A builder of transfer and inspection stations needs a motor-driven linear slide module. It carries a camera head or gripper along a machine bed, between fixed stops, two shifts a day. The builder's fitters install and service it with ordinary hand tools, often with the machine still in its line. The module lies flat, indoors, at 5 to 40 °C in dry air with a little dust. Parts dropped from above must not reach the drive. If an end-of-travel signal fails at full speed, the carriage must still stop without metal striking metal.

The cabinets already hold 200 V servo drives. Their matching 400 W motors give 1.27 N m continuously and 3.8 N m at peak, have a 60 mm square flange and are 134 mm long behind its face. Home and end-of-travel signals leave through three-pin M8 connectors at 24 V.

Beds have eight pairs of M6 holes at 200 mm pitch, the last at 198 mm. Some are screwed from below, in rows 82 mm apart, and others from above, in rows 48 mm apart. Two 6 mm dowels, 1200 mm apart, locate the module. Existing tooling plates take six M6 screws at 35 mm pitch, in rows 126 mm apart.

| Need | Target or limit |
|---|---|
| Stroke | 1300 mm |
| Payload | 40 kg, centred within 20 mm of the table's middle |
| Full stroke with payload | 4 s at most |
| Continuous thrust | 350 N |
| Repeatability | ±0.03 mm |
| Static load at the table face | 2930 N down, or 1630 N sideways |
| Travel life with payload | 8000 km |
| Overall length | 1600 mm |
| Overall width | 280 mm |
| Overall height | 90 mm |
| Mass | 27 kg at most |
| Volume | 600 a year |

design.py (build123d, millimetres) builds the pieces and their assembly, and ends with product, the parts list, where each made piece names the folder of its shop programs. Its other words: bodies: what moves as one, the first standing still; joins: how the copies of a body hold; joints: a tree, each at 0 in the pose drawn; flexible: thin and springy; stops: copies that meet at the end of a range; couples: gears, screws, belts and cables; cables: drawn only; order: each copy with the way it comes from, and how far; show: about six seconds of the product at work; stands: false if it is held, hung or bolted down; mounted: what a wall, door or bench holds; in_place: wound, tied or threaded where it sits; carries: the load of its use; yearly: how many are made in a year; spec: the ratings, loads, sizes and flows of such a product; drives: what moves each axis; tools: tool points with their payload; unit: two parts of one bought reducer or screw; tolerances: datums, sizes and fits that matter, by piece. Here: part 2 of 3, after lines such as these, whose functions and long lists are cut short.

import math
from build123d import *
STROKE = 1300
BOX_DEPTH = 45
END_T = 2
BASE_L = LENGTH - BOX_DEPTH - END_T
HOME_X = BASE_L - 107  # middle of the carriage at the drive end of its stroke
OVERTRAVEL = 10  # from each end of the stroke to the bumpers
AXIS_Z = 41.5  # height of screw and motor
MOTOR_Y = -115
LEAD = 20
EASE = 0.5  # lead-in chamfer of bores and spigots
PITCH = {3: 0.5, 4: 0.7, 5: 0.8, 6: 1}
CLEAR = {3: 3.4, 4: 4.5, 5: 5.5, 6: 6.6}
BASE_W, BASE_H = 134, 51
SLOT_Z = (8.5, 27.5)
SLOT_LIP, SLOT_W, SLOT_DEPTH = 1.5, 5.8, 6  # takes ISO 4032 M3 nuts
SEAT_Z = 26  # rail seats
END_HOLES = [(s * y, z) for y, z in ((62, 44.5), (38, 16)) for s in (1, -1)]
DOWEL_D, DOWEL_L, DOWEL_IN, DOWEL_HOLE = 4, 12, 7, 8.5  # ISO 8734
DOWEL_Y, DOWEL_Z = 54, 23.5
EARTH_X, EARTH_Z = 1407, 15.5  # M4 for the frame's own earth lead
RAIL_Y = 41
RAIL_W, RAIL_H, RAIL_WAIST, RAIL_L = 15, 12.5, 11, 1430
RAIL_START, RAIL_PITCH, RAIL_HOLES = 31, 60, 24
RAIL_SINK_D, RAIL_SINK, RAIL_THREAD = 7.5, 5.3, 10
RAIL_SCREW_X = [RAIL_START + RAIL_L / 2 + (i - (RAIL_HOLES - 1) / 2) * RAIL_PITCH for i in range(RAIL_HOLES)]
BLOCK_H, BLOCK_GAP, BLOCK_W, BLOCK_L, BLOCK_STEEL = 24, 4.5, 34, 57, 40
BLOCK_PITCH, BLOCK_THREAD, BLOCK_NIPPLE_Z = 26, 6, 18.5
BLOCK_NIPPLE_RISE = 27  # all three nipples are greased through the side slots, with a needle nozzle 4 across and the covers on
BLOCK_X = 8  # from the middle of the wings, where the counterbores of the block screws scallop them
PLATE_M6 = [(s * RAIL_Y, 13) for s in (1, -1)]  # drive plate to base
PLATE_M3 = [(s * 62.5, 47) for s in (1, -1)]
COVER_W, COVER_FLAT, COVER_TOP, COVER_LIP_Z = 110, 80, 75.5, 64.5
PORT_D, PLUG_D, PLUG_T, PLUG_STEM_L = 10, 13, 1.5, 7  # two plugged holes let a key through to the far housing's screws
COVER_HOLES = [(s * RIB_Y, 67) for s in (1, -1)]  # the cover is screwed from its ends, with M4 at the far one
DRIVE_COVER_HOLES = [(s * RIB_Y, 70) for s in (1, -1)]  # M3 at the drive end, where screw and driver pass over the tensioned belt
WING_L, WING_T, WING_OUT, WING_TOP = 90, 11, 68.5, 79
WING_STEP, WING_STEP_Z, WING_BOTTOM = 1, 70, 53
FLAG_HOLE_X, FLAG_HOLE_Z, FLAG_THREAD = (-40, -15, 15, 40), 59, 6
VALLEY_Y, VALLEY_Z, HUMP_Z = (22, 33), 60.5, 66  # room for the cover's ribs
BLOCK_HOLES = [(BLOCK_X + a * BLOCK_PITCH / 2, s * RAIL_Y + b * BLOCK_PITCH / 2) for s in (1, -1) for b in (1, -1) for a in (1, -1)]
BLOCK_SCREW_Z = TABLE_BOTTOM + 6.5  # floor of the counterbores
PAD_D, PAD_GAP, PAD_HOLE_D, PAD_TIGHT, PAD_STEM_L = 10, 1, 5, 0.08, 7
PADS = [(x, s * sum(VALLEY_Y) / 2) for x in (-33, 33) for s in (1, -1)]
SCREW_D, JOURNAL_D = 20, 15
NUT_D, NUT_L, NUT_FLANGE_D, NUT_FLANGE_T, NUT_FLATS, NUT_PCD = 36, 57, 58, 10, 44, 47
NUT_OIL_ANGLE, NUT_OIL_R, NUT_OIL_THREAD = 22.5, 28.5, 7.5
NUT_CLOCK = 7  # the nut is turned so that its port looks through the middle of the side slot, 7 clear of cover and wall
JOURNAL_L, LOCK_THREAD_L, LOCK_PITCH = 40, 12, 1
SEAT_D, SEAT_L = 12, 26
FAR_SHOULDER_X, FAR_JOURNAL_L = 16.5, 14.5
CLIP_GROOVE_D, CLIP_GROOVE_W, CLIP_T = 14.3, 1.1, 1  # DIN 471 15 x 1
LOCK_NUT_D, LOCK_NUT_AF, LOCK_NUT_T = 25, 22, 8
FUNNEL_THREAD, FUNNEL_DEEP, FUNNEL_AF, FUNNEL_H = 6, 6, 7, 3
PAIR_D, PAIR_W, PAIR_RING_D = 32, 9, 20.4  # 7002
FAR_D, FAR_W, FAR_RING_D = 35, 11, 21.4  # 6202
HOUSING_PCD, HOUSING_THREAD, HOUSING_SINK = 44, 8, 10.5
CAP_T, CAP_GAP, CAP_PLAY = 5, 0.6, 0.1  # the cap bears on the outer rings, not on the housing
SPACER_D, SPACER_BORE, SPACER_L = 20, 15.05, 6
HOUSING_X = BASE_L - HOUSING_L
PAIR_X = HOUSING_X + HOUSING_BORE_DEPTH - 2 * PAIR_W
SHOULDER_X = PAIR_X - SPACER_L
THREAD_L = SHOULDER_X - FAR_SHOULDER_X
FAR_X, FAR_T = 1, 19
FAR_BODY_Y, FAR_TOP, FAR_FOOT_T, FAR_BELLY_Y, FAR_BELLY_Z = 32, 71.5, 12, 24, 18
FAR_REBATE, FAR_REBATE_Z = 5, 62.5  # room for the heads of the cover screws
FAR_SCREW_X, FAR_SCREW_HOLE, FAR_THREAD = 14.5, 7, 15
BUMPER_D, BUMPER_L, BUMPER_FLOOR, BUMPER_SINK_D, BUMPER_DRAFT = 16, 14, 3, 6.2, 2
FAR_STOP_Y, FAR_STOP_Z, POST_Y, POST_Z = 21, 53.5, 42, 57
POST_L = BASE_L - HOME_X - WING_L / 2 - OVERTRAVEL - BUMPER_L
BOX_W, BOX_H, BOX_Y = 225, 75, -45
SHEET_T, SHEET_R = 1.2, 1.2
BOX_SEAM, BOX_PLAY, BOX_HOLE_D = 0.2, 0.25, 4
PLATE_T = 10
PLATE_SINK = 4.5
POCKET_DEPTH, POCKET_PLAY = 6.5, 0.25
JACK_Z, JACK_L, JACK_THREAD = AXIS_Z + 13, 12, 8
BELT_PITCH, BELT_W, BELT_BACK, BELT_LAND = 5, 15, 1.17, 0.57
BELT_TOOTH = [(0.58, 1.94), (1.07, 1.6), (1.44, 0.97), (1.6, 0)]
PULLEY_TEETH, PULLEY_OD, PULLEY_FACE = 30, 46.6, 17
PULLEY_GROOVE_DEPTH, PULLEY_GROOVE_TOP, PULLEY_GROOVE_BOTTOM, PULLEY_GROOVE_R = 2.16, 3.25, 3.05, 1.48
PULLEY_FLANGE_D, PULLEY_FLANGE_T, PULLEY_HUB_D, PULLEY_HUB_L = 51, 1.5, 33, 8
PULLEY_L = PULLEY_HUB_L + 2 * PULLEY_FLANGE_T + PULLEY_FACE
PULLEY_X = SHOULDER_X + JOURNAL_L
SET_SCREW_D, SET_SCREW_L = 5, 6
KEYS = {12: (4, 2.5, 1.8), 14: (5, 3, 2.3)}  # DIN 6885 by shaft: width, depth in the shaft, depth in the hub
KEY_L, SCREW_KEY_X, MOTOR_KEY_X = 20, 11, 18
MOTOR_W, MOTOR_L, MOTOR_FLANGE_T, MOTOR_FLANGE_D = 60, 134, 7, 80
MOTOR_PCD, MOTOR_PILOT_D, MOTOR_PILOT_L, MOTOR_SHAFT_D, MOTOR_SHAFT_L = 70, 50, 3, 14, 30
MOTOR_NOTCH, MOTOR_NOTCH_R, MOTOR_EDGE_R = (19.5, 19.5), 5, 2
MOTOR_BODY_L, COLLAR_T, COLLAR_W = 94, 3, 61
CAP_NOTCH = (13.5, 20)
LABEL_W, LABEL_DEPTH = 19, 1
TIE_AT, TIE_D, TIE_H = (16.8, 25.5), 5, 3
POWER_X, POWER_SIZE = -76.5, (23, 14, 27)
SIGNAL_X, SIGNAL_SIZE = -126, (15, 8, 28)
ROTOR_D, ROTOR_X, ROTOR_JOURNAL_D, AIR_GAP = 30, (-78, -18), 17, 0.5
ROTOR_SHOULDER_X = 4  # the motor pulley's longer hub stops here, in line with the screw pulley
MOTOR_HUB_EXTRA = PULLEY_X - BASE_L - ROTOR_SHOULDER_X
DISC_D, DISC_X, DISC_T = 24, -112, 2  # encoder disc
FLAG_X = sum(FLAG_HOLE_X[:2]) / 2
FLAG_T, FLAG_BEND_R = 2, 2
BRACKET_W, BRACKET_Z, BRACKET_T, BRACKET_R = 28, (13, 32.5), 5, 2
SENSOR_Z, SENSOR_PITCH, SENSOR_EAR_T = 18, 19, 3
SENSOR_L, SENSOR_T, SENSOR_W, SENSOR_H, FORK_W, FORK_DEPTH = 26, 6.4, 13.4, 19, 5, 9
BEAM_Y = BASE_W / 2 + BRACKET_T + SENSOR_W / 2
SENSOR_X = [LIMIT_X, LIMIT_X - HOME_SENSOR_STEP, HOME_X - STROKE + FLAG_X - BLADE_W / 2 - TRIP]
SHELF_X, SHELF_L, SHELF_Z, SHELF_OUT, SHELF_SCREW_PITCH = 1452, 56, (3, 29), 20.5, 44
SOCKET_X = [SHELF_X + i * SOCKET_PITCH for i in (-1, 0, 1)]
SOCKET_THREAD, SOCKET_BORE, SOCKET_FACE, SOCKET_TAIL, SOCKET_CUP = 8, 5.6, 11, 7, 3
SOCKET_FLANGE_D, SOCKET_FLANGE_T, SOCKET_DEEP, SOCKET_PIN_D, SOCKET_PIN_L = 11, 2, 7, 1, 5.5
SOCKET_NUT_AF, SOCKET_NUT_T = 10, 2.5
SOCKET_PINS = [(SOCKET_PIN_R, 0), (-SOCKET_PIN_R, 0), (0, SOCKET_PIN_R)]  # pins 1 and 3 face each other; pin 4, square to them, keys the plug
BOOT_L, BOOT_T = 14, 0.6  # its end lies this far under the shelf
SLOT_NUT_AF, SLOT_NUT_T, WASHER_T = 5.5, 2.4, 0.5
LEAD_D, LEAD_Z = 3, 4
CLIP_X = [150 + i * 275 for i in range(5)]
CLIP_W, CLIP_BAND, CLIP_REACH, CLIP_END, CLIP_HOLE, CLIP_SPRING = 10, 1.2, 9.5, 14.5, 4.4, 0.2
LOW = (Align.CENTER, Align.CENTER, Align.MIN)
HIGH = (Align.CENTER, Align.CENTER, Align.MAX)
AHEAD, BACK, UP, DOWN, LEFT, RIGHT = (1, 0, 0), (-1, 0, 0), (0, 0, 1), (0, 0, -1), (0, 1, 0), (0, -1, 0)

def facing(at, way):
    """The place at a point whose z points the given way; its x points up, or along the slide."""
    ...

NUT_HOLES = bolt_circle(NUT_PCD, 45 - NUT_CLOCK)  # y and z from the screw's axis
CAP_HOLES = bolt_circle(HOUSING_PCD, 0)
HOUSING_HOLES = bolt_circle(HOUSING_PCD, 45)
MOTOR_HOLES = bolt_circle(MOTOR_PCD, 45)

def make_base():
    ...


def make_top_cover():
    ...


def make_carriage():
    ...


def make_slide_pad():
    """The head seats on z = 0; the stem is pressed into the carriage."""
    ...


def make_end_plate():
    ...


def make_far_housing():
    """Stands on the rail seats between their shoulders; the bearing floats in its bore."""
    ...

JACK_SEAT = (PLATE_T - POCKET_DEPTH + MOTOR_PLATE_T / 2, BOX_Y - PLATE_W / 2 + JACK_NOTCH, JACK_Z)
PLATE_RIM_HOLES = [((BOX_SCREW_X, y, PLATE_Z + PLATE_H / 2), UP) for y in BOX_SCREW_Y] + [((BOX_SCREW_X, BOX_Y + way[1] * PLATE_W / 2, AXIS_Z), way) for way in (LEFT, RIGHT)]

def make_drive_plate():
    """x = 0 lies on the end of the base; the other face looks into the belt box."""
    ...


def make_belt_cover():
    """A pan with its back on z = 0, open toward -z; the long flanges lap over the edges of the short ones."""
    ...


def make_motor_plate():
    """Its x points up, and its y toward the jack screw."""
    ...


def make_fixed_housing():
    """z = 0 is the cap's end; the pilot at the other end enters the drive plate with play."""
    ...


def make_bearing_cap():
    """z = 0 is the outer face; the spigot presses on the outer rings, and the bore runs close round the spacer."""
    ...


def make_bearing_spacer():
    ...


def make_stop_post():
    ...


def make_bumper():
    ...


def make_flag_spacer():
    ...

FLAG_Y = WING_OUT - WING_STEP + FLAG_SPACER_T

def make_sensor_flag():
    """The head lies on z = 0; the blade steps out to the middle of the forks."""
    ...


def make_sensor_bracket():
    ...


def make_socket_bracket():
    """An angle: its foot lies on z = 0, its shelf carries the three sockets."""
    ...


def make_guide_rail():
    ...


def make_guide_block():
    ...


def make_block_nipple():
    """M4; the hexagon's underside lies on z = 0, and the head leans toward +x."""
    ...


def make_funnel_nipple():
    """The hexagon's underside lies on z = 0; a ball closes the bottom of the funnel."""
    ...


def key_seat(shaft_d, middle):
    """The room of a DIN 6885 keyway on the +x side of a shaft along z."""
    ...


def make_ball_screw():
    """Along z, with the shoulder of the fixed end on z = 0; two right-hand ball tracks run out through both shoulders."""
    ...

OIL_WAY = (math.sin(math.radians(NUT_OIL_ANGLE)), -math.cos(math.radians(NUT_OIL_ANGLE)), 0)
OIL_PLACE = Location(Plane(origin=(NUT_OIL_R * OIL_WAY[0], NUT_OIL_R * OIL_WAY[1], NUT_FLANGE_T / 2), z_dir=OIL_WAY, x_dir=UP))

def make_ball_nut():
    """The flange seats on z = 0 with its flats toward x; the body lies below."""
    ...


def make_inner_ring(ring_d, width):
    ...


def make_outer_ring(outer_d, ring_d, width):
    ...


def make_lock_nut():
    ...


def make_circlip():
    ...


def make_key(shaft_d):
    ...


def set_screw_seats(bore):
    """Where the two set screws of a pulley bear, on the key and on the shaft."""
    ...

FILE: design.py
def make_pulley(bore, extra=0):
    """The hub's end lies on z = 0, or extra below it; the keyway is toward +x."""
    width, _, keyway = KEYS[bore]
    with BuildSketch() as groove:
        Polygon((0.3, PULLEY_GROOVE_TOP / 2), (-PULLEY_GROOVE_DEPTH, PULLEY_GROOVE_BOTTOM / 2), (-PULLEY_GROOVE_DEPTH, -PULLEY_GROOVE_BOTTOM / 2), (0.3, -PULLEY_GROOVE_TOP / 2), align=None)
        fillet(groove.vertices().sort_by(Axis.X)[:2], PULLEY_GROOVE_R)
    with BuildPart() as pulley:
        with Locations((0, 0, PULLEY_HUB_L)):
            Cylinder(PULLEY_HUB_D / 2, PULLEY_HUB_L + extra, align=HIGH)
        with BuildSketch(Plane.XY.offset(PULLEY_HUB_L + PULLEY_FLANGE_T)):
            Circle(PULLEY_OD / 2)
            with PolarLocations(PULLEY_OD / 2, PULLEY_TEETH):
                add(groove.sketch, mode=Mode.SUBTRACT)
        extrude(amount=PULLEY_FACE)
        with Locations((0, 0, PULLEY_HUB_L), (0, 0, PULLEY_L - PULLEY_FLANGE_T)):
            Cylinder(PULLEY_FLANGE_D / 2, PULLEY_FLANGE_T, align=LOW)
        Hole(bore / 2)
        Box(bore / 2 + keyway, width, 2 * PULLEY_L, align=(Align.MIN, Align.CENTER, Align.CENTER), mode=Mode.SUBTRACT)
        with Locations(*[facing((0, 0, PULLEY_HUB_L / 2), way) for _, way in set_screw_seats(bore)]):
            Cylinder(SET_SCREW_D / 2 + 0.03, PULLEY_HUB_D, align=LOW, mode=Mode.SUBTRACT)
    return pulley.part


def make_pulley_set_screws(bore):
    with BuildPart() as screws:
        for at, way in set_screw_seats(bore):
            with Locations(facing(at, way)):
                Cylinder(SET_SCREW_D / 2, SET_SCREW_L, align=LOW)
            with BuildSketch(Plane(facing(at, way)).offset(SET_SCREW_L)):
                RegularPolygon(SET_SCREW_D / 4, 6, major_radius=False)
            extrude(amount=-SET_SCREW_L / 2, mode=Mode.SUBTRACT)
    return screws.part


BELT_CENTRES = -MOTOR_Y
BELT_TEETH = PULLEY_TEETH + 2 * BELT_CENTRES // BELT_PITCH
BELT_R = PULLEY_TEETH * BELT_PITCH / (2 * math.pi)


def on_belt(s, h):
    """The point s along the loop from the top of the first pulley, and h outside the pitch line."""
    half = BELT_TEETH * BELT_PITCH / 2
    second, s = divmod(s % (2 * half), half)
    turn = max(s - BELT_CENTRES, 0) / BELT_R
    x, y = min(s, BELT_CENTRES) + (BELT_R + h) * math.sin(turn), (BELT_R + h) * math.cos(turn)
    return (BELT_CENTRES - x, -y) if second else (x, y)


def make_timing_belt():
    tooth = [(-u, depth) for u, depth in BELT_TOOTH[::-1]] + BELT_TOOTH
    with BuildPart() as belt:
        with BuildSketch():
            with Locations((BELT_CENTRES / 2, 0)):
                SlotCenterToCenter(BELT_CENTRES, 2 * (BELT_R + BELT_BACK))
            Polygon(*[on_belt(k * BELT_PITCH + u, -BELT_LAND - depth) for k in range(BELT_TEETH) for u, depth in tooth][::-1], align=None, mode=Mode.SUBTRACT)
        extrude(amount=BELT_W / 2, both=True)
    return belt.part


def motor_section(width, notch):
    """A square with a rounded groove along each corner, through which the flange screws are reached."""
    with BuildSketch() as section:
        Rectangle(width, width)
        with Locations(*[(a * (notch[0] + width / 2), b * (notch[1] + width / 2)) for a in (1, -1) for b in (1, -1)]):
            RectangleRounded(width, width, MOTOR_NOTCH_R, mode=Mode.SUBTRACT)
        fillet([v for v in section.vertices() if max(abs(v.X), abs(v.Y)) > width / 2 - 0.001], MOTOR_EDGE_R)
    return section.sketch


def make_servo_case():
    """The flange's face lies on x = 0, the shaft points to +x, the connectors to -y."""
    with BuildPart() as case:
        with BuildSketch(Plane.YZ):
            Rectangle(MOTOR_W, MOTOR_W)
            Circle(MOTOR_FLANGE_D / 2, mode=Mode.INTERSECT)
            with Locations(*MOTOR_HOLES):
                Circle(CLEAR[5] / 2, mode=Mode.SUBTRACT)
        extrude(amount=-MOTOR_FLANGE_T)
        extrude(Plane.YZ * motor_section(MOTOR_W, MOTOR_NOTCH), amount=MOTOR_BODY_L, dir=BACK)
        extrude(Plane.YZ.offset(-MOTOR_BODY_L) * motor_section(COLLAR_W, MOTOR_NOTCH), amount=COLLAR_T, dir=AHEAD)
        with Locations(*[facing((-MOTOR_BODY_L, a * TIE_AT[0], b * TIE_AT[1]), BACK) for a in (1, -1) for b in (1, -1)]):  # heads of the tie screws
            Cylinder(TIE_D / 2, TIE_H, align=LOW)
            with Locations((0, 0, TIE_H)):
                Hole(TIE_D / 4, TIE_H / 2)
        with Locations(facing((0, 0, 0), AHEAD)):
            Cylinder(MOTOR_PILOT_D / 2, MOTOR_PILOT_L, align=LOW)
            Hole(ROTOR_JOURNAL_D / 2 + 0.03)
        with Locations(facing((sum(ROTOR_X) / 2, 0, 0), AHEAD)):
            Cylinder(ROTOR_D / 2 + AIR_GAP, ROTOR_X[1] - ROTOR_X[0] + 0.1, mode=Mode.SUBTRACT)
    return case.part


def make_servo_encoder():
    with BuildPart() as cap:
        extrude(Plane.YZ.offset(-MOTOR_BODY_L) * motor_section(MOTOR_W, CAP_NOTCH), amount=MOTOR_L - MOTOR_BODY_L, dir=BACK)
        with Locations((-MOTOR_L, 0, 0)):
            Box(2 * LABEL_DEPTH, LABEL_W, LABEL_W, mode=Mode.SUBTRACT)
        with Locations(facing((-MOTOR_BODY_L, 0, 0), AHEAD)):
            Hole(DISC_D / 2 + 2, -DISC_X - MOTOR_BODY_L + 2 * DISC_T)
    return cap.part


def make_servo_rotor():
    """Along z, with the flange's face on z = 0."""
    with BuildPart() as rotor:
        Cylinder(MOTOR_SHAFT_D / 2, MOTOR_SHAFT_L, align=LOW)
        chamfer(rotor.edges().sort_by(Axis.Z)[-1], EASE)
        with Locations((0, 0, DISC_X)):
            Cylinder(ROTOR_JOURNAL_D / 2, ROTOR_SHOULDER_X - DISC_X, align=LOW)
            Cylinder(DISC_D / 2, DISC_T, align=HIGH)
        with Locations((0, 0, ROTOR_X[0])):
            Cylinder(ROTOR_D / 2, ROTOR_X[1] - ROTOR_X[0], align=LOW)
        add(key_seat(MOTOR_SHAFT_D, MOTOR_KEY_X), mode=Mode.SUBTRACT)
    return rotor.part


def make_servo_power_connector():
    """Stands on z = 0, with x along the motor; a screw sits in a notch at each side."""
    length, height, width = POWER_SIZE
    with BuildPart() as block:
        Box(length, width, height, align=LOW)
        fillet(block.edges().filter_by_position(Axis.Z, 1, height), 1.5)
        with Locations(*[(0, s * (width / 2 - 2), height) for s in (1, -1)]):
            Hole(3.5, height / 2)
        with Locations(*[(0, s * (width / 2 - 2.5), height / 2) for s in (1, -1)]):
            Cylinder(2.2, 2, align=LOW)
        with Locations(facing((length / 2, 0, height / 2), AHEAD)):  # mouth for the cable
            Hole(3.3, 5)
    return block.part


def make_servo_signal_connector():
    length, height, width = SIGNAL_SIZE
    with BuildPart() as block:
        Box(length, width, height, align=LOW)
        fillet(block.edges().filter_by(Axis.Z), 1.5)
        with Locations(*[(0, s * (width / 2 - 4), height) for s in (1, -1)]):
            CounterBoreHole(1, 2.3, 1.5, 4)
        with Locations((0, 0, height)):
            Hole(3.8, 4)
            with Locations((0, 0, -4)):
                Cylinder(2.6, 3, align=LOW)
    return block.part


def make_fork_sensor():
    """Its ears lie on y = 0 with their holes on z = 0; the fork opens upward."""
    with BuildPart() as sensor:
        with BuildSketch(Plane.XZ):
            SlotOverall(SENSOR_L, SENSOR_T)
            with GridLocations(SENSOR_PITCH, 0, 2, 1):
                Circle(CLEAR[3] / 2, mode=Mode.SUBTRACT)
        extrude(amount=-SENSOR_EAR_T)
        with Locations((0, 0, -SENSOR_T / 2)):
            Box(SENSOR_T, SENSOR_W, SENSOR_H + SENSOR_T / 2, align=(Align.CENTER, Align.MIN, Align.MIN))
        with Locations((0, SENSOR_W / 2, SENSOR_H)):
            Box(SENSOR_T, FORK_W, FORK_DEPTH, align=HIGH, mode=Mode.SUBTRACT)
    return sensor.part


def make_socket_shell():
    """The flange seats on the underside of the shelf at z = 0."""
    with BuildPart() as shell:
        with Locations((0, 0, -SOCKET_TAIL)):
            Cylinder(SOCKET_THREAD / 2, SOCKET_TAIL + SOCKET_FACE, align=LOW)
        Cylinder(SOCKET_FLANGE_D / 2, SOCKET_FLANGE_T, align=HIGH)
        chamfer(shell.faces().sort_by(Axis.Z)[-1].edges(), 0.4)
        Hole(SOCKET_BORE / 2)
    return shell.part


def make_socket_insert():
    with BuildPart() as insert:
        with Locations((0, 0, -SOCKET_TAIL)):
            Cylinder(SOCKET_BORE / 2, SOCKET_TAIL + SOCKET_FACE - SOCKET_DEEP, align=LOW)
        with Locations(*SOCKET_PINS):
            Hole(SOCKET_PIN_D / 2 + 0.03)
    return insert.part


def make_socket_contacts():
    """Three pins, with a solder cup under each."""
    tips = SOCKET_FACE - SOCKET_DEEP + SOCKET_PIN_L
    with BuildPart() as contacts:
        with Locations(*[(x, y, -SOCKET_TAIL) for x, y in SOCKET_PINS]):
            Cylinder(SOCKET_PIN_D / 2, SOCKET_TAIL + tips, align=LOW)
            Cylinder(SOCKET_PIN_D / 2 + 0.2, SOCKET_CUP, align=HIGH)
        chamfer(contacts.edges().group_by(Axis.Z)[-1], 0.2)
        with Locations(*[(x, y, -SOCKET_TAIL - SOCKET_CUP) for x, y in SOCKET_PINS]):
            Cylinder(SOCKET_PIN_D / 2, SOCKET_CUP - 0.8, align=LOW, mode=Mode.SUBTRACT)
    return contacts.part


def make_socket_nut():
    with BuildPart() as nut:
        with BuildSketch(Plane.XY.offset(SHEET_T)):
            RegularPolygon(SOCKET_NUT_AF / 2, 6, major_radius=False)
            Circle(SOCKET_THREAD / 2 + 0.04, mode=Mode.SUBTRACT)
        extrude(amount=SOCKET_NUT_T)
    return nut.part


def make_socket_boot():
    """Shrunk over the socket's tail and its solder cups, and onto the lead."""
    tail, cups = SOCKET_THREAD / 2 + 0.02, SOCKET_TAIL + SOCKET_CUP
    inside = [(tail, -SOCKET_FLANGE_T - EASE), (tail, -SOCKET_TAIL), (SOCKET_BORE / 2, -cups), (LEAD_D / 2, -cups - LEAD_D / 2), (LEAD_D / 2, -BOOT_L)]
    with BuildPart() as boot:
        with BuildSketch(Plane.XZ):
            Polygon(*inside, *[(r + BOOT_T, z) for r, z in inside[::-1]], align=None)
        revolve(axis=Axis.Z)
    return boot.part


def make_washer(bore, outside):
    with BuildPart() as washer:
        Cylinder(outside / 2, WASHER_T, align=LOW)
        Hole(bore / 2)
    return washer.part


def make_cover_plug():
    """The head lies on z = 0; where it overhangs the cover's slope, a blade lifts it out."""
    with BuildPart() as plug:
        Cylinder(PLUG_D / 2, PLUG_T, align=LOW)
        Cylinder((PORT_D + PAD_TIGHT) / 2, PLUG_STEM_L, align=HIGH)
        rims = plug.edges().filter_by(GeomType.CIRCLE).sort_by(Axis.Z)
        chamfer([rims[0], rims[-1]], EASE)
    return plug.part


def make_slot_nut():
    """ISO 4032, M3."""
    with BuildPart() as nut:
        with BuildSketch():
            RegularPolygon(SLOT_NUT_AF / 2, 6, major_radius=False)
            Circle(3 / 2, mode=Mode.SUBTRACT)
        extrude(amount=SLOT_NUT_T)
    return nut.part


def make_cable_clip():
    """The lead runs along y above x = 0; both legs lie on z = 0 under the screw at +x."""
    loop, bend = (LEAD_D + CLIP_BAND) / 2, 1 + CLIP_BAND / 2
    centre, upper = loop + CLIP_BAND / 2, 1.5 * CLIP_BAND + CLIP_SPRING
    fall = math.asin((centre - upper - bend) / (loop + bend))
    knee = (loop + bend) * math.cos(fall)
    with BuildPart() as clip:
        with BuildLine(Plane.XZ) as path:
            Line((CLIP_END, CLIP_BAND / 2), (0, CLIP_BAND / 2))
            CenterArc((0, centre), loop, -90, -270 - math.degrees(fall))
            CenterArc((knee, upper + bend), bend, 180 - math.degrees(fall), 90 + math.degrees(fall))
            Line((knee, upper), (CLIP_END, upper))
        with BuildSketch(Plane(origin=(CLIP_END, 0, CLIP_BAND / 2), x_dir=LEFT, z_dir=BACK)):
            Rectangle(CLIP_W, CLIP_BAND)
        sweep(path=path.line)
        with Locations((CLIP_REACH, 0)):
            Hole(CLIP_HOLE / 2)
        fillet(clip.edges().filter_by(Axis.Z).group_by(Axis.X)[-1], 0.4 * CLIP_W)
    return clip.part


def make_dowel():
    with BuildPart() as pin:
        Cylinder(DOWEL_D / 2, DOWEL_L, align=LOW)
        chamfer(pin.edges().filter_by(GeomType.CIRCLE), 0.4)
    return pin.part


def make_cap_screw(d, length):
    """ISO 4762."""
    head, socket = {3: (5.5, 2.5), 4: (7, 3), 5: (8.5, 4), 6: (10, 5)}[d]
    with BuildPart() as screw:
        Cylinder(head / 2, d, align=LOW)
        Cylinder(d / 2, length, align=HIGH)
        rims = screw.edges().filter_by(GeomType.CIRCLE).sort_by(Axis.Z)
        chamfer([rims[0], rims[-1]], d / 10)
        with BuildSketch(Plane.XY.offset(d)):
            RegularPolygon(socket / 2, 6, major_radius=False)
        extrude(amount=-0.55 * d, mode=Mode.SUBTRACT)
    return screw.part


def make_button_screw(d, length):
    """ISO 7380."""
    head, high, socket = {3: (5.7, 1.65, 2), 6: (10.5, 3.3, 4)}[d]
    crown, tip, rim = 0.4 * d, 0.12 * d, 0.08 * d
    with BuildPart() as screw:
        with BuildSketch(Plane.XZ):
            with BuildLine():
                Polyline((crown, high), (0, high), (0, -length), (d / 2 - tip, -length), (d / 2, tip - length), (d / 2, 0), (head / 2, 0), (head / 2, rim))
                RadiusArc((head / 2, rim), (crown, high), -2 * high)
            make_face()
        revolve(axis=Axis.Z)
        with BuildSketch(Plane.XY.offset(high)):
            RegularPolygon(socket / 2, 6, major_radius=False)
        extrude(amount=-d / 3, mode=Mode.SUBTRACT)
    return screw.part


# ================================================================ assembly
SIDE_Y = BASE_W / 2
NUT_X = HOME_X + WING_L / 2
PLATE_X = BASE_L + PLATE_T
CAP_X = HOUSING_X - CAP_GAP - CAP_T
BRACKET_SCREWS = [(x + s * SENSOR_PITCH / 2, SLOT_Z[1]) for x in SENSOR_X for s in (1, -1)]
SHELF_SCREWS = [(SHELF_X + s * SHELF_SCREW_PITCH / 2, SLOT_Z[0]) for s in (1, -1)]
CLIP_SCREWS = [(x, SLOT_Z[0]) for x in CLIP_X]
CLIP_TOP_Y = SIDE_Y + 2 * CLIP_BAND + CLIP_SPRING
SOCKET_Z = SHELF_Z[1] - SHEET_T
BOX_SCREWS = [(Vector(at) + Vector(BASE_L, 0, 0) + Vector(way) * (SHEET_T if way == UP else SHEET_T + BOX_PLAY), way) for at, way in PLATE_RIM_HOLES]
BUMPER_SEATS = [((FAR_X + FAR_T, s * FAR_STOP_Y, FAR_STOP_Z), AHEAD) for s in (1, -1)] + [((BASE_L - POST_L, s * POST_Y, POST_Z), BACK) for s in (1, -1)]


def on_screw(x):
    return facing((x, 0, AXIS_Z), AHEAD)


NUT_PLACE = on_screw(NUT_X) * Rotation(0, 0, -NUT_CLOCK)
OIL_RISE = math.radians(NUT_OIL_ANGLE - NUT_CLOCK)


def on_motor(x):
    return facing((x, MOTOR_Y, AXIS_Z), AHEAD)


def on_side(x, y, z):
    """On the side away from the motor: the piece's y points up and its z outward."""
    return Location(Plane(origin=(x, y, z), x_dir=BACK, z_dir=LEFT))


def on_block(side):
    """On a guide block's rear end; the piece's x looks toward that side's slot."""
    rise = math.radians(BLOCK_NIPPLE_RISE)
    return Location(Plane(origin=(HOME_X + BLOCK_X + BLOCK_L / 2, side * RAIL_Y, SEAT_Z + BLOCK_NIPPLE_Z), x_dir=(0, side * math.cos(rise), math.sin(rise)), z_dir=AHEAD))


def on_shaft(x, y, shaft_d):
    return Location((x, y, AXIS_Z + shaft_d / 2 - KEYS[shaft_d][1]))


if __name__ == "__main__":
    m3x6, m3x8, m3x10 = (make_button_screw(3, length) for length in (6, 8, 10))
    m4x12, m4x16, m4x20, m4x25 = (make_cap_screw(4, length) for length in (12, 16, 20, 25))
    m3x20, m5x20, m6x20 = (make_cap_screw(d, 20) for d in (3, 5, 6))
    m6x25, nut_screw, plug = make_cap_screw(6, 25), make_button_screw(6, 20), make_cover_plug()
    rail, block, dowel = make_guide_rail(), make_guide_block(), make_dowel()
    pair_inner, pair_outer = make_inner_ring(PAIR_RING_D, PAIR_W), make_outer_ring(PAIR_D, PAIR_RING_D, PAIR_W)
    spacer, post, bumper, pad = make_bearing_spacer(), make_stop_post(), make_bumper(), make_slide_pad()
    block_nipple, boot, washer = make_block_nipple(), make_socket_boot(), make_washer(3.2, 7)
    bracket, sensor, clip, slot_nut = make_sensor_bracket(), make_fork_sensor(), make_cable_clip(), make_slot_nut()
    socket_shell, socket_insert, socket_contacts, socket_nut = make_socket_shell(), make_socket_insert(), make_socket_contacts(), make_socket_nut()
    assembly = Compound(children=[
        Location() * make_base(),  # Base-1
        Location() * make_top_cover(),  # Top cover-1
        Location((-END_T, 0, 0)) * make_end_plate(),  # End plate-1
        Location((BASE_L, 0, 0)) * make_drive_plate(),  # Drive plate-1
        Location(Plane(origin=(BASE_L + BOX_DEPTH, BOX_Y, AXIS_Z), x_dir=LEFT, z_dir=AHEAD)) * make_belt_cover(),  # Belt cover-1
        *[facing((BASE_L - DOWEL_IN, s * DOWEL_Y, DOWEL_Z), AHEAD) * dowel for s in (1, -1)],  # Dowel
        *[facing((-END_T, y, z), BACK) * m3x10 for y, z in END_HOLES],  # End plate screw
        *[facing((PLATE_X, y, z), AHEAD) * m6x20 for y, z in PLATE_M6],  # Drive plate screw
        *[facing((PLATE_X, y, z), AHEAD) * m3x20 for y, z in PLATE_M3],  # Wall screw
        *[facing((PLATE_X, y, z), AHEAD) * m3x20 for y, z in DRIVE_COVER_HOLES],  # Cover screw
        *[facing((FAR_X + FAR_REBATE, y, z), BACK) * m4x25 for y, z in COVER_HOLES],  # Far cover screw
        *[Location((FAR_SCREW_X, s * RAIL_Y, COVER_TOP)) * plug for s in (1, -1)],  # Cover plug
        *[facing(at, way) * m3x6 for at, way in BOX_SCREWS],  # Belt cover screw
        *[Location((RAIL_START, s * RAIL_Y, SEAT_Z)) * rail for s in (1, -1)],  # Guide rail
        *[Location((x, s * RAIL_Y, SEAT_Z + RAIL_H - RAIL_SINK)) * m4x16 for s in (1, -1) for x in RAIL_SCREW_X],  # Rail screw
        *[Location((HOME_X + BLOCK_X, s * RAIL_Y, SEAT_Z)) * block for s in (1, -1)],  # Guide block
        *[on_block(s) * block_nipple for s in (1, -1)],  # Block grease nipple
        Location((HOME_X, 0, 0)) * make_carriage(),  # Carriage-1
        *[Location((HOME_X + x, y, VALLEY_Z)) * pad for x, y in PADS],  # Slide pad
        *[Location((HOME_X + x, y, BLOCK_SCREW_Z)) * m4x12 for x, y in BLOCK_HOLES],  # Block screw
        on_screw(SHOULDER_X) * make_ball_screw(),  # Ball screw-1
        NUT_PLACE * make_ball_nut(),  # Ball nut-1
        NUT_PLACE * OIL_PLACE * make_funnel_nipple(),  # Nut grease nipple-1
        *[facing((NUT_X + NUT_FLANGE_T, y, AXIS_Z + z), AHEAD) * nut_screw for y, z in NUT_HOLES],  # Ball nut screw
        on_screw(HOUSING_X) * make_fixed_housing(),  # Fixed bearing housing-1
        on_screw(CAP_X) * make_bearing_cap(),  # Bearing cap-1
        *[facing((BASE_L - HOUSING_SINK, y, AXIS_Z + z), AHEAD) * m4x20 for y, z in CAP_HOLES],  # Cap screw
        *[facing((PLATE_X - PLATE_SINK, y, AXIS_Z + z), AHEAD) * m4x12 for y, z in HOUSING_HOLES],  # Housing screw
        *[on_screw(PAIR_X + i * PAIR_W) * pair_inner for i in range(2)],  # Thrust bearing inner ring
        *[on_screw(PAIR_X + i * PAIR_W) * pair_outer for i in range(2)],  # Thrust bearing outer ring
        *[on_screw(x) * spacer for x in (SHOULDER_X, PAIR_X + 2 * PAIR_W)],  # Bearing spacer
        on_screw(PAIR_X + 2 * PAIR_W + SPACER_L) * make_lock_nut(),  # Lock nut-1
        Location((FAR_X, 0, 0)) * make_far_housing(),  # Far bearing housing-1
        *[Location((FAR_SCREW_X, s * RAIL_Y, SEAT_Z + FAR_FOOT_T)) * m6x25 for s in (1, -1)],  # Far housing screw
        on_screw(FAR_SHOULDER_X - FAR_W) * make_inner_ring(FAR_RING_D, FAR_W),  # Far bearing inner ring-1
        on_screw(FAR_SHOULDER_X - FAR_W) * make_outer_ring(FAR_D, FAR_RING_D, FAR_W),  # Far bearing outer ring-1
        on_screw(FAR_SHOULDER_X - FAR_W - CLIP_T) * make_circlip(),  # Circlip-1
        *[facing((BASE_L - POST_L, s * POST_Y, POST_Z), AHEAD) * post for s in (1, -1)],  # Stop post
        *[facing((PLATE_X, s * POST_Y, POST_Z), AHEAD) * m4x20 for s in (1, -1)],  # Post screw
        *[facing(at, way) * bumper for at, way in BUMPER_SEATS],  # Bumper
        *[facing(Vector(at) + Vector(way) * BUMPER_FLOOR, way) * m3x10 for at, way in BUMPER_SEATS],  # Bumper screw
        Location((BASE_L, MOTOR_Y, AXIS_Z)) * make_servo_case(),  # Servo motor-1
        Location((BASE_L, MOTOR_Y, AXIS_Z)) * make_servo_encoder(),  # Servo encoder-1
        facing((BASE_L + POWER_X, MOTOR_Y - MOTOR_W / 2, AXIS_Z), RIGHT) * make_servo_power_connector(),  # Servo power connector-1
        facing((BASE_L + SIGNAL_X, MOTOR_Y - MOTOR_W / 2, AXIS_Z), RIGHT) * make_servo_signal_connector(),  # Servo encoder connector-1
        on_motor(BASE_L) * make_servo_rotor(),  # Servo rotor-1
        on_motor(PLATE_X - POCKET_DEPTH) * make_motor_plate(),  # Motor plate-1
        *[facing((BASE_L - MOTOR_FLANGE_T, MOTOR_Y + y, AXIS_Z + z), BACK) * m5x20 for y, z in MOTOR_HOLES],  # Motor screw
        facing(Vector(JACK_SEAT) + Vector(BASE_L, 0, 0), RIGHT) * make_cap_screw(3, JACK_L),  # Jack screw-1
        on_shaft(PULLEY_X + SCREW_KEY_X, 0, SEAT_D) * make_key(SEAT_D),  # Screw key-1
        on_shaft(BASE_L + MOTOR_KEY_X, MOTOR_Y, MOTOR_SHAFT_D) * make_key(MOTOR_SHAFT_D),  # Motor key-1
        on_screw(PULLEY_X) * make_pulley(SEAT_D),  # Screw pulley-1
        on_screw(PULLEY_X) * make_pulley_set_screws(SEAT_D),  # Screw pulley set screws-1
        on_motor(PULLEY_X) * make_pulley(MOTOR_SHAFT_D, MOTOR_HUB_EXTRA),  # Motor pulley-1
        on_motor(PULLEY_X) * make_pulley_set_screws(MOTOR_SHAFT_D),  # Motor pulley set screws-1
        Location(Plane(origin=(PULLEY_X + PULLEY_HUB_L + PULLEY_FLANGE_T + PULLEY_FACE / 2, 0, AXIS_Z), x_dir=RIGHT, z_dir=AHEAD)) * make_timing_belt(),  # Timing belt-1
        on_side(HOME_X + FLAG_X, WING_OUT - WING_STEP, FLAG_HOLE_Z) * make_flag_spacer(),  # Flag spacer-1
        on_side(HOME_X + FLAG_X, FLAG_Y, FLAG_HOLE_Z) * make_sensor_flag(),  # Sensor flag-1
        *[on_side(HOME_X + x, FLAG_Y + FLAG_T, FLAG_HOLE_Z) * m3x10 for x in FLAG_HOLE_X[:2]],  # Flag screw
        *[on_side(x, SIDE_Y - SLOT_LIP - SLOT_NUT_T, z) * slot_nut for x, z in BRACKET_SCREWS + SHELF_SCREWS + CLIP_SCREWS],  # Slot nut
        *[on_side(x, SIDE_Y, 0) * bracket for x in SENSOR_X],  # Sensor bracket
        *[on_side(x, SIDE_Y + BRACKET_T, z) * m3x10 for x, z in BRACKET_SCREWS],  # Bracket screw
        *[Location((x, SIDE_Y + BRACKET_T, SENSOR_Z)) * sensor for x in SENSOR_X],  # Fork sensor
        *[on_side(x, SIDE_Y + BRACKET_T + SENSOR_EAR_T, SENSOR_Z) * m3x6 for x, _ in BRACKET_SCREWS],  # Sensor screw
        on_side(SHELF_X, SIDE_Y, 0) * make_socket_bracket(),  # Socket bracket-1
        *[on_side(x, SIDE_Y + SHEET_T, z) * m3x6 for x, z in SHELF_SCREWS],  # Socket bracket screw
        *[Location((x, BEAM_Y, SOCKET_Z)) * socket_shell for x in SOCKET_X],  # Sensor socket
        *[Location((x, BEAM_Y, SOCKET_Z)) * socket_insert for x in SOCKET_X],  # Sensor socket insert
        *[Location((x, BEAM_Y, SOCKET_Z)) * socket_contacts for x in SOCKET_X],  # Sensor socket contacts
        *[Location((x, BEAM_Y, SOCKET_Z)) * socket_nut for x in SOCKET_X],  # Sensor socket nut
        *[Location((x, BEAM_Y, SOCKET_Z)) * boot for x in SOCKET_X],  # Socket boot
        *[Location(Plane(origin=(x, SIDE_Y, z + CLIP_REACH), x_dir=DOWN, z_dir=LEFT)) * clip for x, z in CLIP_SCREWS],  # Cable clip
        *[on_side(x, CLIP_TOP_Y, z) * washer for x, z in CLIP_SCREWS],  # Clip washer
        *[on_side(x, CLIP_TOP_Y + WASHER_T, z) * m3x8 for x, z in CLIP_SCREWS],  # Clip screw
        on_side(EARTH_X, SIDE_Y, EARTH_Z) * make_washer(4.3, 8),  # Earth washer-1
        on_side(EARTH_X, SIDE_Y + WASHER_T, EARTH_Z) * make_cap_screw(4, 8),  # Earth screw-1
    ])


# ================================================================ product
def copies(name, last, first=1):
    return [f"{name}-{i}" for i in range(first, last + 1)]


def thread(male, d, pitch, start, end):
    return {"male": male, "d": d, "pitch": pitch, "from": list(start), "to": list(end)}


def put(names, way, travel):
    return {"put": [names] if isinstance(names, str) else names, "from": list(way), "travel": travel}


def made(name, material, finish):
    return {"folder": name.lower().replace(" ", "_"), "material": material, "finish": finish}


def unit(name, material, finish, grams, threads=()):
    return {"bought": name, "material": material, "finish": finish, "grams": grams, **({"threads": list(threads)} if threads else {})}


def pulley_pieces(name, bore, hub, grams):
    title = f"timing pulley HTD 5M, {PULLEY_TEETH} teeth, {BELT_W} mm belt, bore {bore}, keyway, hub {hub:g} long"
    seats = [(Vector(at), Vector(way)) for at, way in set_screw_seats(bore)]
    return {name: unit(title, "aluminium 6061", "aluminium", grams, [thread(False, SET_SCREW_D, PITCH[SET_SCREW_D], at, at + way * (PULLEY_HUB_D / 2 - at.dot(way))) for at, way in seats]),
            f"{name} set screws": unit(title, "steel 45H", "black steel", 1.5, [thread(True, SET_SCREW_D, PITCH[SET_SCREW_D], at, at + way * SET_SCREW_L) for at, way in seats])}


def sensor_lead(index, run):
    """From the underside of a sensor, along the base and up into the solder cups of its socket."""
    start, end = (SENSOR_X[index], BEAM_Y, SENSOR_Z - SENSOR_T / 2), (SOCKET_X[index], BEAM_Y, SOCKET_Z - SOCKET_TAIL - SOCKET_CUP)
    return {"d": LEAD_D, "finish": "black rubber", "through": [["frame", list(start), list(DOWN)], *[["frame", list(at), list(AHEAD)] for at in run],
                                                               ["frame", [*end[:2], SOCKET_Z - BOOT_L], list(UP)], ["frame", list(end), list(UP)]]}


SERVO = "AC servo motor 400 W, 60 mm flange, 200 V, 1.27 N m, 3.8 N m peak, 3000 rpm, 2.9 A, with 17-bit absolute encoder"
GUIDE = f"profile rail and carriage 15, low, accuracy class H, {RAIL_L} long, 7.8 kN"
BALL_SCREW = f"ball screw and nut {SCREW_D} x {LEAD}, C7, DIN 69051 nut {NUT_D} x {NUT_L}, thread {THREAD_L} long, 10.8 kN"
THRUST_BEARING = "angular contact ball bearing 7002, 15 x 32 x 9, sealed, matched back to back, 6.2 kN"
SOCKET = "circular connector M8 A, male, 3 pins, panel, rear mount, 60 V, 3 A"
SATIN = "#a3a39f aluminium"
GREY = "#989894 paint"
MOTOR_PARTS = ["Servo motor-1", "Servo encoder-1", "Servo power connector-1", "Servo encoder connector-1", "Servo rotor-1"]

SCREWS = {"ISO7380 M3x6": ["Belt cover screw", "Sensor screw", "Socket bracket screw"],
          "ISO7380 M3x8": ["Clip screw"],
          "ISO7380 M3x10": ["End plate screw", "Flag screw", "Bracket screw", "Bumper screw"],
          "ISO7380 M6x20": ["Ball nut screw"],
          f"ISO4762 M3x{JACK_L}": ["Jack screw"],
          "ISO4762 M3x20": ["Wall screw", "Cover screw"],
          "ISO4762 M4x8": ["Earth screw"],
          "ISO4762 M4x12": ["Block screw", "Housing screw"],
          "ISO4762 M4x16": ["Rail screw"],
          "ISO4762 M4x20": ["Cap screw", "Post screw"],
          "ISO4762 M4x25": ["Far cover screw"],
          "ISO4762 M5x20": ["Motor screw"],
          "ISO4762 M6x20": ["Drive plate screw"],
          "ISO4762 M6x25": ["Far housing screw"]}
TURN_IN = 11  # a lead's bend from upright to level
CLIPPED = (SIDE_Y + CLIP_BAND + LEAD_D / 2, SLOT_Z[0] + CLIP_REACH)

product = {
    "name": "Ball screw linear slide module, 134 wide, 1300 stroke, folded 400 W servo",
    "yearly": 600,
    "pieces": {
        **{name: made(name, material, finish) for name, material, finish in [
            ("Base", "aluminium 6063-T6", SATIN),
            ("Top cover", "aluminium 6063-T6", SATIN),
            ("Carriage", "aluminium 6061-T6", SATIN),
            ("Slide pad", "acetal (POM)", "white plastic"),
            ("End plate", "aluminium 5052-H32", SATIN),
            ("Drive plate", "aluminium 6061-T6", SATIN),
            ("Belt cover", "steel DC01", GREY),
            ("Motor plate", "mild steel S235", "zinc steel"),
            ("Fixed bearing housing", "steel C45", "blackened steel"),
            ("Bearing cap", "steel C45", "blackened steel"),
            ("Bearing spacer", "steel C45", "bright steel"),
            ("Far bearing housing", "aluminium 6061-T6", SATIN),
            ("Stop post", "free-cutting steel 11SMnPb30", "zinc steel"),
            ("Bumper", "TPU", "#c99a1c plastic"),
            ("Sensor flag", "mild steel S235", "zinc steel"),
            ("Flag spacer", "aluminium 5052-H32", SATIN),
            ("Sensor bracket", "mild steel S235", "zinc steel"),
            ("Socket bracket", "steel DC01", "zinc steel")]},
        **{name: {"bought": size} for size, names in SCREWS.items() for name in names},
        "Slot nut": {"bought": "ISO4032 M3"},
        "Clip washer": {"bought": "ISO7089 M3"},
        "Earth washer": unit("serrated lock washer DIN 6798 A 4.3", "spring steel", "zinc steel", 0.14),
        "Dowel": unit("hardened dowel pin 4 m6 x 12, steel, ISO 8734", "hardened steel, 60 HRC", "ground steel", 1.18),
        "Guide rail": unit(GUIDE, "bearing steel", "ground steel", 1790),
        "Guide block": unit(GUIDE, "bearing steel", "ground steel", 150,
                            [thread(False, 4, PITCH[4], (a * BLOCK_PITCH / 2, b * BLOCK_PITCH / 2, BLOCK_H), (a * BLOCK_PITCH / 2, b * BLOCK_PITCH / 2, BLOCK_H - BLOCK_THREAD)) for a in (1, -1) for b in (1, -1)]
                            + [thread(False, 4, PITCH[4], (BLOCK_L / 2, 0, BLOCK_NIPPLE_Z), (BLOCK_L / 2 - BLOCK_THREAD, 0, BLOCK_NIPPLE_Z))]),
        "Block grease nipple": unit("grease nipple M4, 45 degrees", "brass, nickel plated", "nickel", 1.8, [thread(True, 4, PITCH[4], (0, 0, -4), (0, 0, 0))]),
        "Nut grease nipple": unit("funnel grease nipple M6, DIN 3405 A, straight", "zinc steel", "zinc steel", 1.9,
                                  [thread(True, FUNNEL_THREAD, PITCH[FUNNEL_THREAD], (0, 0, -FUNNEL_DEEP), (0, 0, 0))]),
        "Ball screw": unit(BALL_SCREW, "bearing steel", "bright steel", 3400,
                           [thread(True, SCREW_D, LEAD, (0, 0, -THREAD_L), (0, 0, 0)), thread(True, JOURNAL_D, LOCK_PITCH, (0, 0, JOURNAL_L - LOCK_THREAD_L), (0, 0, JOURNAL_L))]),
        "Ball nut": unit(BALL_SCREW, "bearing steel", "grey steel", 380,
                         [thread(False, SCREW_D, LEAD, (0, 0, NUT_FLANGE_T - NUT_L), (0, 0, NUT_FLANGE_T)),
                          thread(False, 6, PITCH[6], OIL_PLACE.position, OIL_PLACE.position - Vector(OIL_WAY) * NUT_OIL_THREAD)]),
        "Thrust bearing inner ring": unit(THRUST_BEARING, "bearing steel", "ground steel", 10),
        "Thrust bearing outer ring": unit(THRUST_BEARING, "bearing steel", "ground steel", 22),
        "Far bearing inner ring": {"bought": "BEARING 6202"},
        "Far bearing outer ring": {"bought": "BEARING 6202"},
        "Lock nut": unit("self-locking bearing lock nut M15 x 1", "steel C45", "blackened steel", 17, [thread(False, JOURNAL_D, LOCK_PITCH, (0, 0, 0), (0, 0, LOCK_NUT_T))]),
        "Circlip": unit("shaft circlip DIN 471 15 x 1, groove 14.3 x 1.1", "spring steel", "blackened spring steel", 0.72),
        "Servo motor": unit(SERVO, "aluminium and steel", GREY, 880),
        "Servo encoder": unit(SERVO, "aluminium", GREY, 110),
        "Servo power connector": unit(SERVO, "PBT-GF30 V0", "#8c8c88 plastic", 12),
        "Servo encoder connector": unit(SERVO, "PBT-GF30 V0", "#8c8c88 plastic", 6),
        "Servo rotor": unit(SERVO, "steel", "bright steel", 340),
        "Screw key": unit("parallel key DIN6885 A 4 x 4 x 20, steel C45", "steel C45", "bright steel", 2.4),
        "Motor key": unit("parallel key DIN6885 A 5 x 5 x 20, steel C45", "steel C45", "bright steel", 3.7),
        **pulley_pieces("Screw pulley", SEAT_D, PULLEY_HUB_L, 95),
        **pulley_pieces("Motor pulley", MOTOR_SHAFT_D, PULLEY_HUB_L + MOTOR_HUB_EXTRA, 105),
        "Timing belt": {**unit(f"timing belt round-tooth HTD 5M, {BELT_W} wide, endless, {BELT_TEETH * BELT_PITCH} long, {BELT_TEETH} teeth", "rubber", "black rubber", 19.5), "flexible": True},
        "Fork sensor": unit("photoelectric fork sensor, 5 mm slot, T-shaped, 24 V DC, 35 mA, with 2 m lead", "PBT", "black plastic", 15),  # each lead is cut to length at its socket
        "Sensor socket": unit(SOCKET, "brass, nickel plated", "nickel", 4.5, [thread(True, SOCKET_THREAD, 1, (0, 0, 0), (0, 0, SOCKET_FACE))]),
        "Sensor socket insert": unit(SOCKET, "pa66", "black plastic", 0.3),
        "Sensor socket contacts": unit(SOCKET, "brass, gold plated", "gold", 0.4),
        "Sensor socket nut": unit(SOCKET, "brass, nickel plated", "nickel", 0.8, [thread(False, SOCKET_THREAD, 1, (0, 0, SHEET_T), (0, 0, SHEET_T + SOCKET_NUT_T))]),
        "Socket boot": unit("heat-shrink sleeve 9 to 3, adhesive lined, black", "polyolefin", "black plastic", 0.2),
        "Cover plug": unit("push-in plug for 10 mm holes, soft polyethylene, black", "polyolefin", "black plastic", 0.7),
        "Cable clip": {**unit("nylon P-clip 3 mm, 10 wide, M4, black", "pa6", "black plastic", 0.5), "flexible": True},
    },
    "bodies": {
        "frame": ["Base-1"],
        "carriage": ["Carriage-1", *copies("Slide pad", len(PADS)), *copies("Guide block", 2), *copies("Block grease nipple", 2), *copies("Block screw", 8), "Ball nut-1", "Nut grease nipple-1",
                     *copies("Ball nut screw", 4), "Flag spacer-1", "Sensor flag-1", *copies("Flag screw", 2)],
        "screw": ["Ball screw-1", *copies("Thrust bearing inner ring", 2), *copies("Bearing spacer", 2), "Lock nut-1", "Far bearing inner ring-1", "Circlip-1",
                  "Screw key-1", "Screw pulley-1", "Screw pulley set screws-1"],
        "rotor": ["Servo rotor-1", "Motor key-1", "Motor pulley-1", "Motor pulley set screws-1"],
    },
    "joins": [["Dowel-1", "Base-1", "press"], ["Dowel-2", "Base-1", "press"], ["Circlip-1", "Ball screw-1", "snap"],
              *[[name, "Carriage-1", "press"] for name in copies("Slide pad", len(PADS))],
              *[[name, "Top cover-1", "press"] for name in copies("Cover plug", 2)],
              *[[f"Socket boot-{i}", f"Sensor socket-{i}", "glue"] for i in (1, 2, 3)],
              *[[f"Sensor socket insert-{i}", f"Sensor socket-{i}", "press"] for i in (1, 2, 3)]],
    "joints": [
        {"name": "stroke", "type": "slide", "on": "frame", "moves": "carriage", "at": [HOME_X, 0, AXIS_Z], "axis": [1, 0, 0], "range": [-STROKE - OVERTRAVEL, OVERTRAVEL]},
        {"name": "screw", "type": "hinge", "on": "frame", "moves": "screw", "at": [PAIR_X + PAIR_W, 0, AXIS_Z], "axis": [1, 0, 0]},
        {"name": "rotor", "type": "hinge", "on": "frame", "moves": "rotor", "at": [BASE_L, MOTOR_Y, AXIS_Z], "axis": [1, 0, 0]},
    ],
    "stops": [{"joint": "stroke", "at": -STROKE - OVERTRAVEL, "between": ["Carriage-1", "Bumper-1"]},
              {"joint": "stroke", "at": OVERTRAVEL, "between": ["Carriage-1", "Bumper-3"]}],
    "couples": [{"follows": "screw", "drive": "stroke", "ratio": -360 / LEAD, "between": ["Ball screw-1", "Ball nut-1"], "unit": True},
                {"follows": "rotor", "drive": "screw", "between": ["Motor pulley-1", "Screw pulley-1"], "belt": "Timing belt-1"}],
    # At 1:1 on a 20 lead and 88 %, the motor gives 350 N rated and 1050 N peak. Its 3000 rpm would give 1000 mm/s, but a screw this long whirls:
    # the drive is capped at 1300 rpm. The screw runs back, so upright use needs the braked motor.
    "drives": [{"joint": "stroke", "by": ["Servo motor-1", "Servo rotor-1"], "rated": 350, "peak": 1050, "speed": 430, "brake": False}],
    "tools": [{"on": "Carriage-1", "at": [HOME_X, 0, WING_TOP], "payload_kg": 40}],
    "carries": [{"on": ["Carriage-1"], "newtons": 400}],
    # Supply rails, all from the control cabinet, which is no part of the module:
    #   200 V three-phase from the servo drive, 2.9 A rated and 9.3 A peak: U, V, W and earth plug into the servo's power connector.
    #   5 V, 0.1 A and the serial data of the encoder: from the same drive into the encoder connector.
    #   24 V DC, 0.11 A: through one male M8 connector each (1 plus, 3 zero, 4 signal) to the drive-end limit, the home and the far limit sensor.
    # The motor's overload guard is the drive's current limit and thermal trip, with a breaker ahead of it. The frame's own earth lead goes under the earth screw.
    # The limits conduct while lit, so a broken lead stops travel. The cabinet's stop button removes the drive's torque. There is no brake.
    "cables": [
        sensor_lead(0, [(SENSOR_X[0] + TURN_IN, BEAM_Y, LEAD_Z), (SOCKET_X[0] - TURN_IN, BEAM_Y, LEAD_Z)]),
        sensor_lead(1, [(SENSOR_X[1] + TURN_IN, BEAM_Y + 1, LEAD_Z), (SENSOR_X[0], BEAM_Y + 4, LEAD_Z), (SOCKET_X[0] - TURN_IN, BEAM_Y + 4, LEAD_Z), (SOCKET_X[1] - TURN_IN, BEAM_Y + 2, LEAD_Z)]),
        sensor_lead(2, [(SENSOR_X[2] + TURN_IN, BEAM_Y, LEAD_Z), (CLIP_X[0] - TURN_IN, *CLIPPED), *[(x, *CLIPPED) for x in CLIP_X[1:-1]], (CLIP_X[-1] + TURN_IN, *CLIPPED),
                        (SENSOR_X[1] - 2 * TURN_IN, BEAM_Y - 5, LEAD_Z), (SOCKET_X[0], BEAM_Y - 5, LEAD_Z), (SOCKET_X[2] - TURN_IN, BEAM_Y - 2, LEAD_Z)]),
    ],
    # Set screws and the screws of bumpers, blocks, ball nut, bearing cap and flag go in with medium thread lock.
    "order": [
        {"put": ["Base-1"]},
        put(copies("Dowel", 2), AHEAD, 20),
        put(copies("Guide rail", 2), UP, 40),
        put(copies("Rail screw", 2 * RAIL_HOLES), UP, 40),
        *[step for i in (1, 2) for step in (
            {"group": f"block {i}", "steps": [{"put": [f"Guide block-{i}"]}, put(f"Block grease nipple-{i}", AHEAD, 20)]},
            put(f"@block {i}", AHEAD, 140))],
        {"group": "far support", "steps": [
            {"put": ["Far bearing housing-1"]},
            put(copies("Bumper", 2), AHEAD, 20),
            put(copies("Bumper screw", 2), AHEAD, 25)]},
        {"group": "table", "steps": [{"put": ["Carriage-1"]}, put(copies("Slide pad", len(PADS)), UP, 30)]},
        {"group": "screw set", "steps": [
            {"put": ["Ball screw-1", "Ball nut-1"]},
            put("Nut grease nipple-1", (0, math.cos(OIL_RISE), math.sin(OIL_RISE)), 20),
            put("@table", BACK, BASE_L),
            put(copies("Ball nut screw", 4), AHEAD, 30),  # snug until the drive plate carries the screw's fixed end
            put("Bearing spacer-1", AHEAD, 80),
            put("Bearing cap-1", AHEAD, 80),
            put(["Thrust bearing inner ring-1", "Thrust bearing outer ring-1"], AHEAD, 80),
            put(["Thrust bearing inner ring-2", "Thrust bearing outer ring-2"], AHEAD, 80),
            put("Fixed bearing housing-1", AHEAD, 80),
            put(copies("Cap screw", 4), AHEAD, 80),
            put("Bearing spacer-2", AHEAD, 60),
            put("Lock nut-1", AHEAD, 50),
            put("@far support", BACK, 50),
            put(["Far bearing inner ring-1", "Far bearing outer ring-1"], BACK, 30),
            put("Circlip-1", BACK, 15)]},
        put("@screw set", UP, 80),
        put(copies("Block screw", 8), UP, 40),
        put(copies("Far housing screw", 2), UP, 40),  # snug, and tightened through the top cover once that is screwed on
        {"group": "drive end", "steps": [
            {"put": ["Drive plate-1"]},
            put(copies("Stop post", 2), BACK, 20),
            put(copies("Post screw", 2), AHEAD, 30),
            put(copies("Bumper", 4, 3), BACK, 20),
            put(copies("Bumper screw", 4, 3), BACK, 25)]},
        put("@drive end", AHEAD, 110),
        put(copies("Drive plate screw", 2) + copies("Wall screw", 2), AHEAD, 50),
        put(copies("Housing screw", 4), AHEAD, 50),  # snug until the ball nut is tight
        # A parallel across the rail seats holds the middle of the screw level, and the nut is tightened with the carriage run up to the far bearing.
        # The parallel comes out, and the housing is tightened with the carriage at the drive end.
        {"group": "motor", "steps": [{"put": MOTOR_PARTS}, put("Motor key-1", UP, 30)]},
        put("@motor", BACK, 50),
        put("Motor plate-1", AHEAD, 40),
        put(copies("Motor screw", 4), BACK, 160),  # snug until the belt is on and tensioned
        put("Screw key-1", UP, 50),
        put(["Screw pulley-1", "Screw pulley set screws-1"], AHEAD, 50),  # each goes on up to its shaft's shoulder; its set screws are tightened after it
        put(["Motor pulley-1", "Motor pulley set screws-1"], AHEAD, 50),
        {"put": ["Timing belt-1"], "in_place": "wound"},  # an endless belt, laid over the flanges with the motor slid in
        put("Jack screw-1", RIGHT, 30),  # tensions the belt, and stays in as the motor's backstop
        put(copies("Slot nut", len(BRACKET_SCREWS + SHELF_SCREWS + CLIP_SCREWS)), BACK, BASE_L),
        put(copies("Sensor bracket", 3), LEFT, 20),
        put(copies("Bracket screw", 6), LEFT, 20),
        put(copies("Fork sensor", 3), LEFT, 20),
        put(copies("Sensor screw", 6), LEFT, 20),
        put("Flag spacer-1", LEFT, 20),
        put("Sensor flag-1", UP, 60),
        put(copies("Flag screw", 2), LEFT, 20),
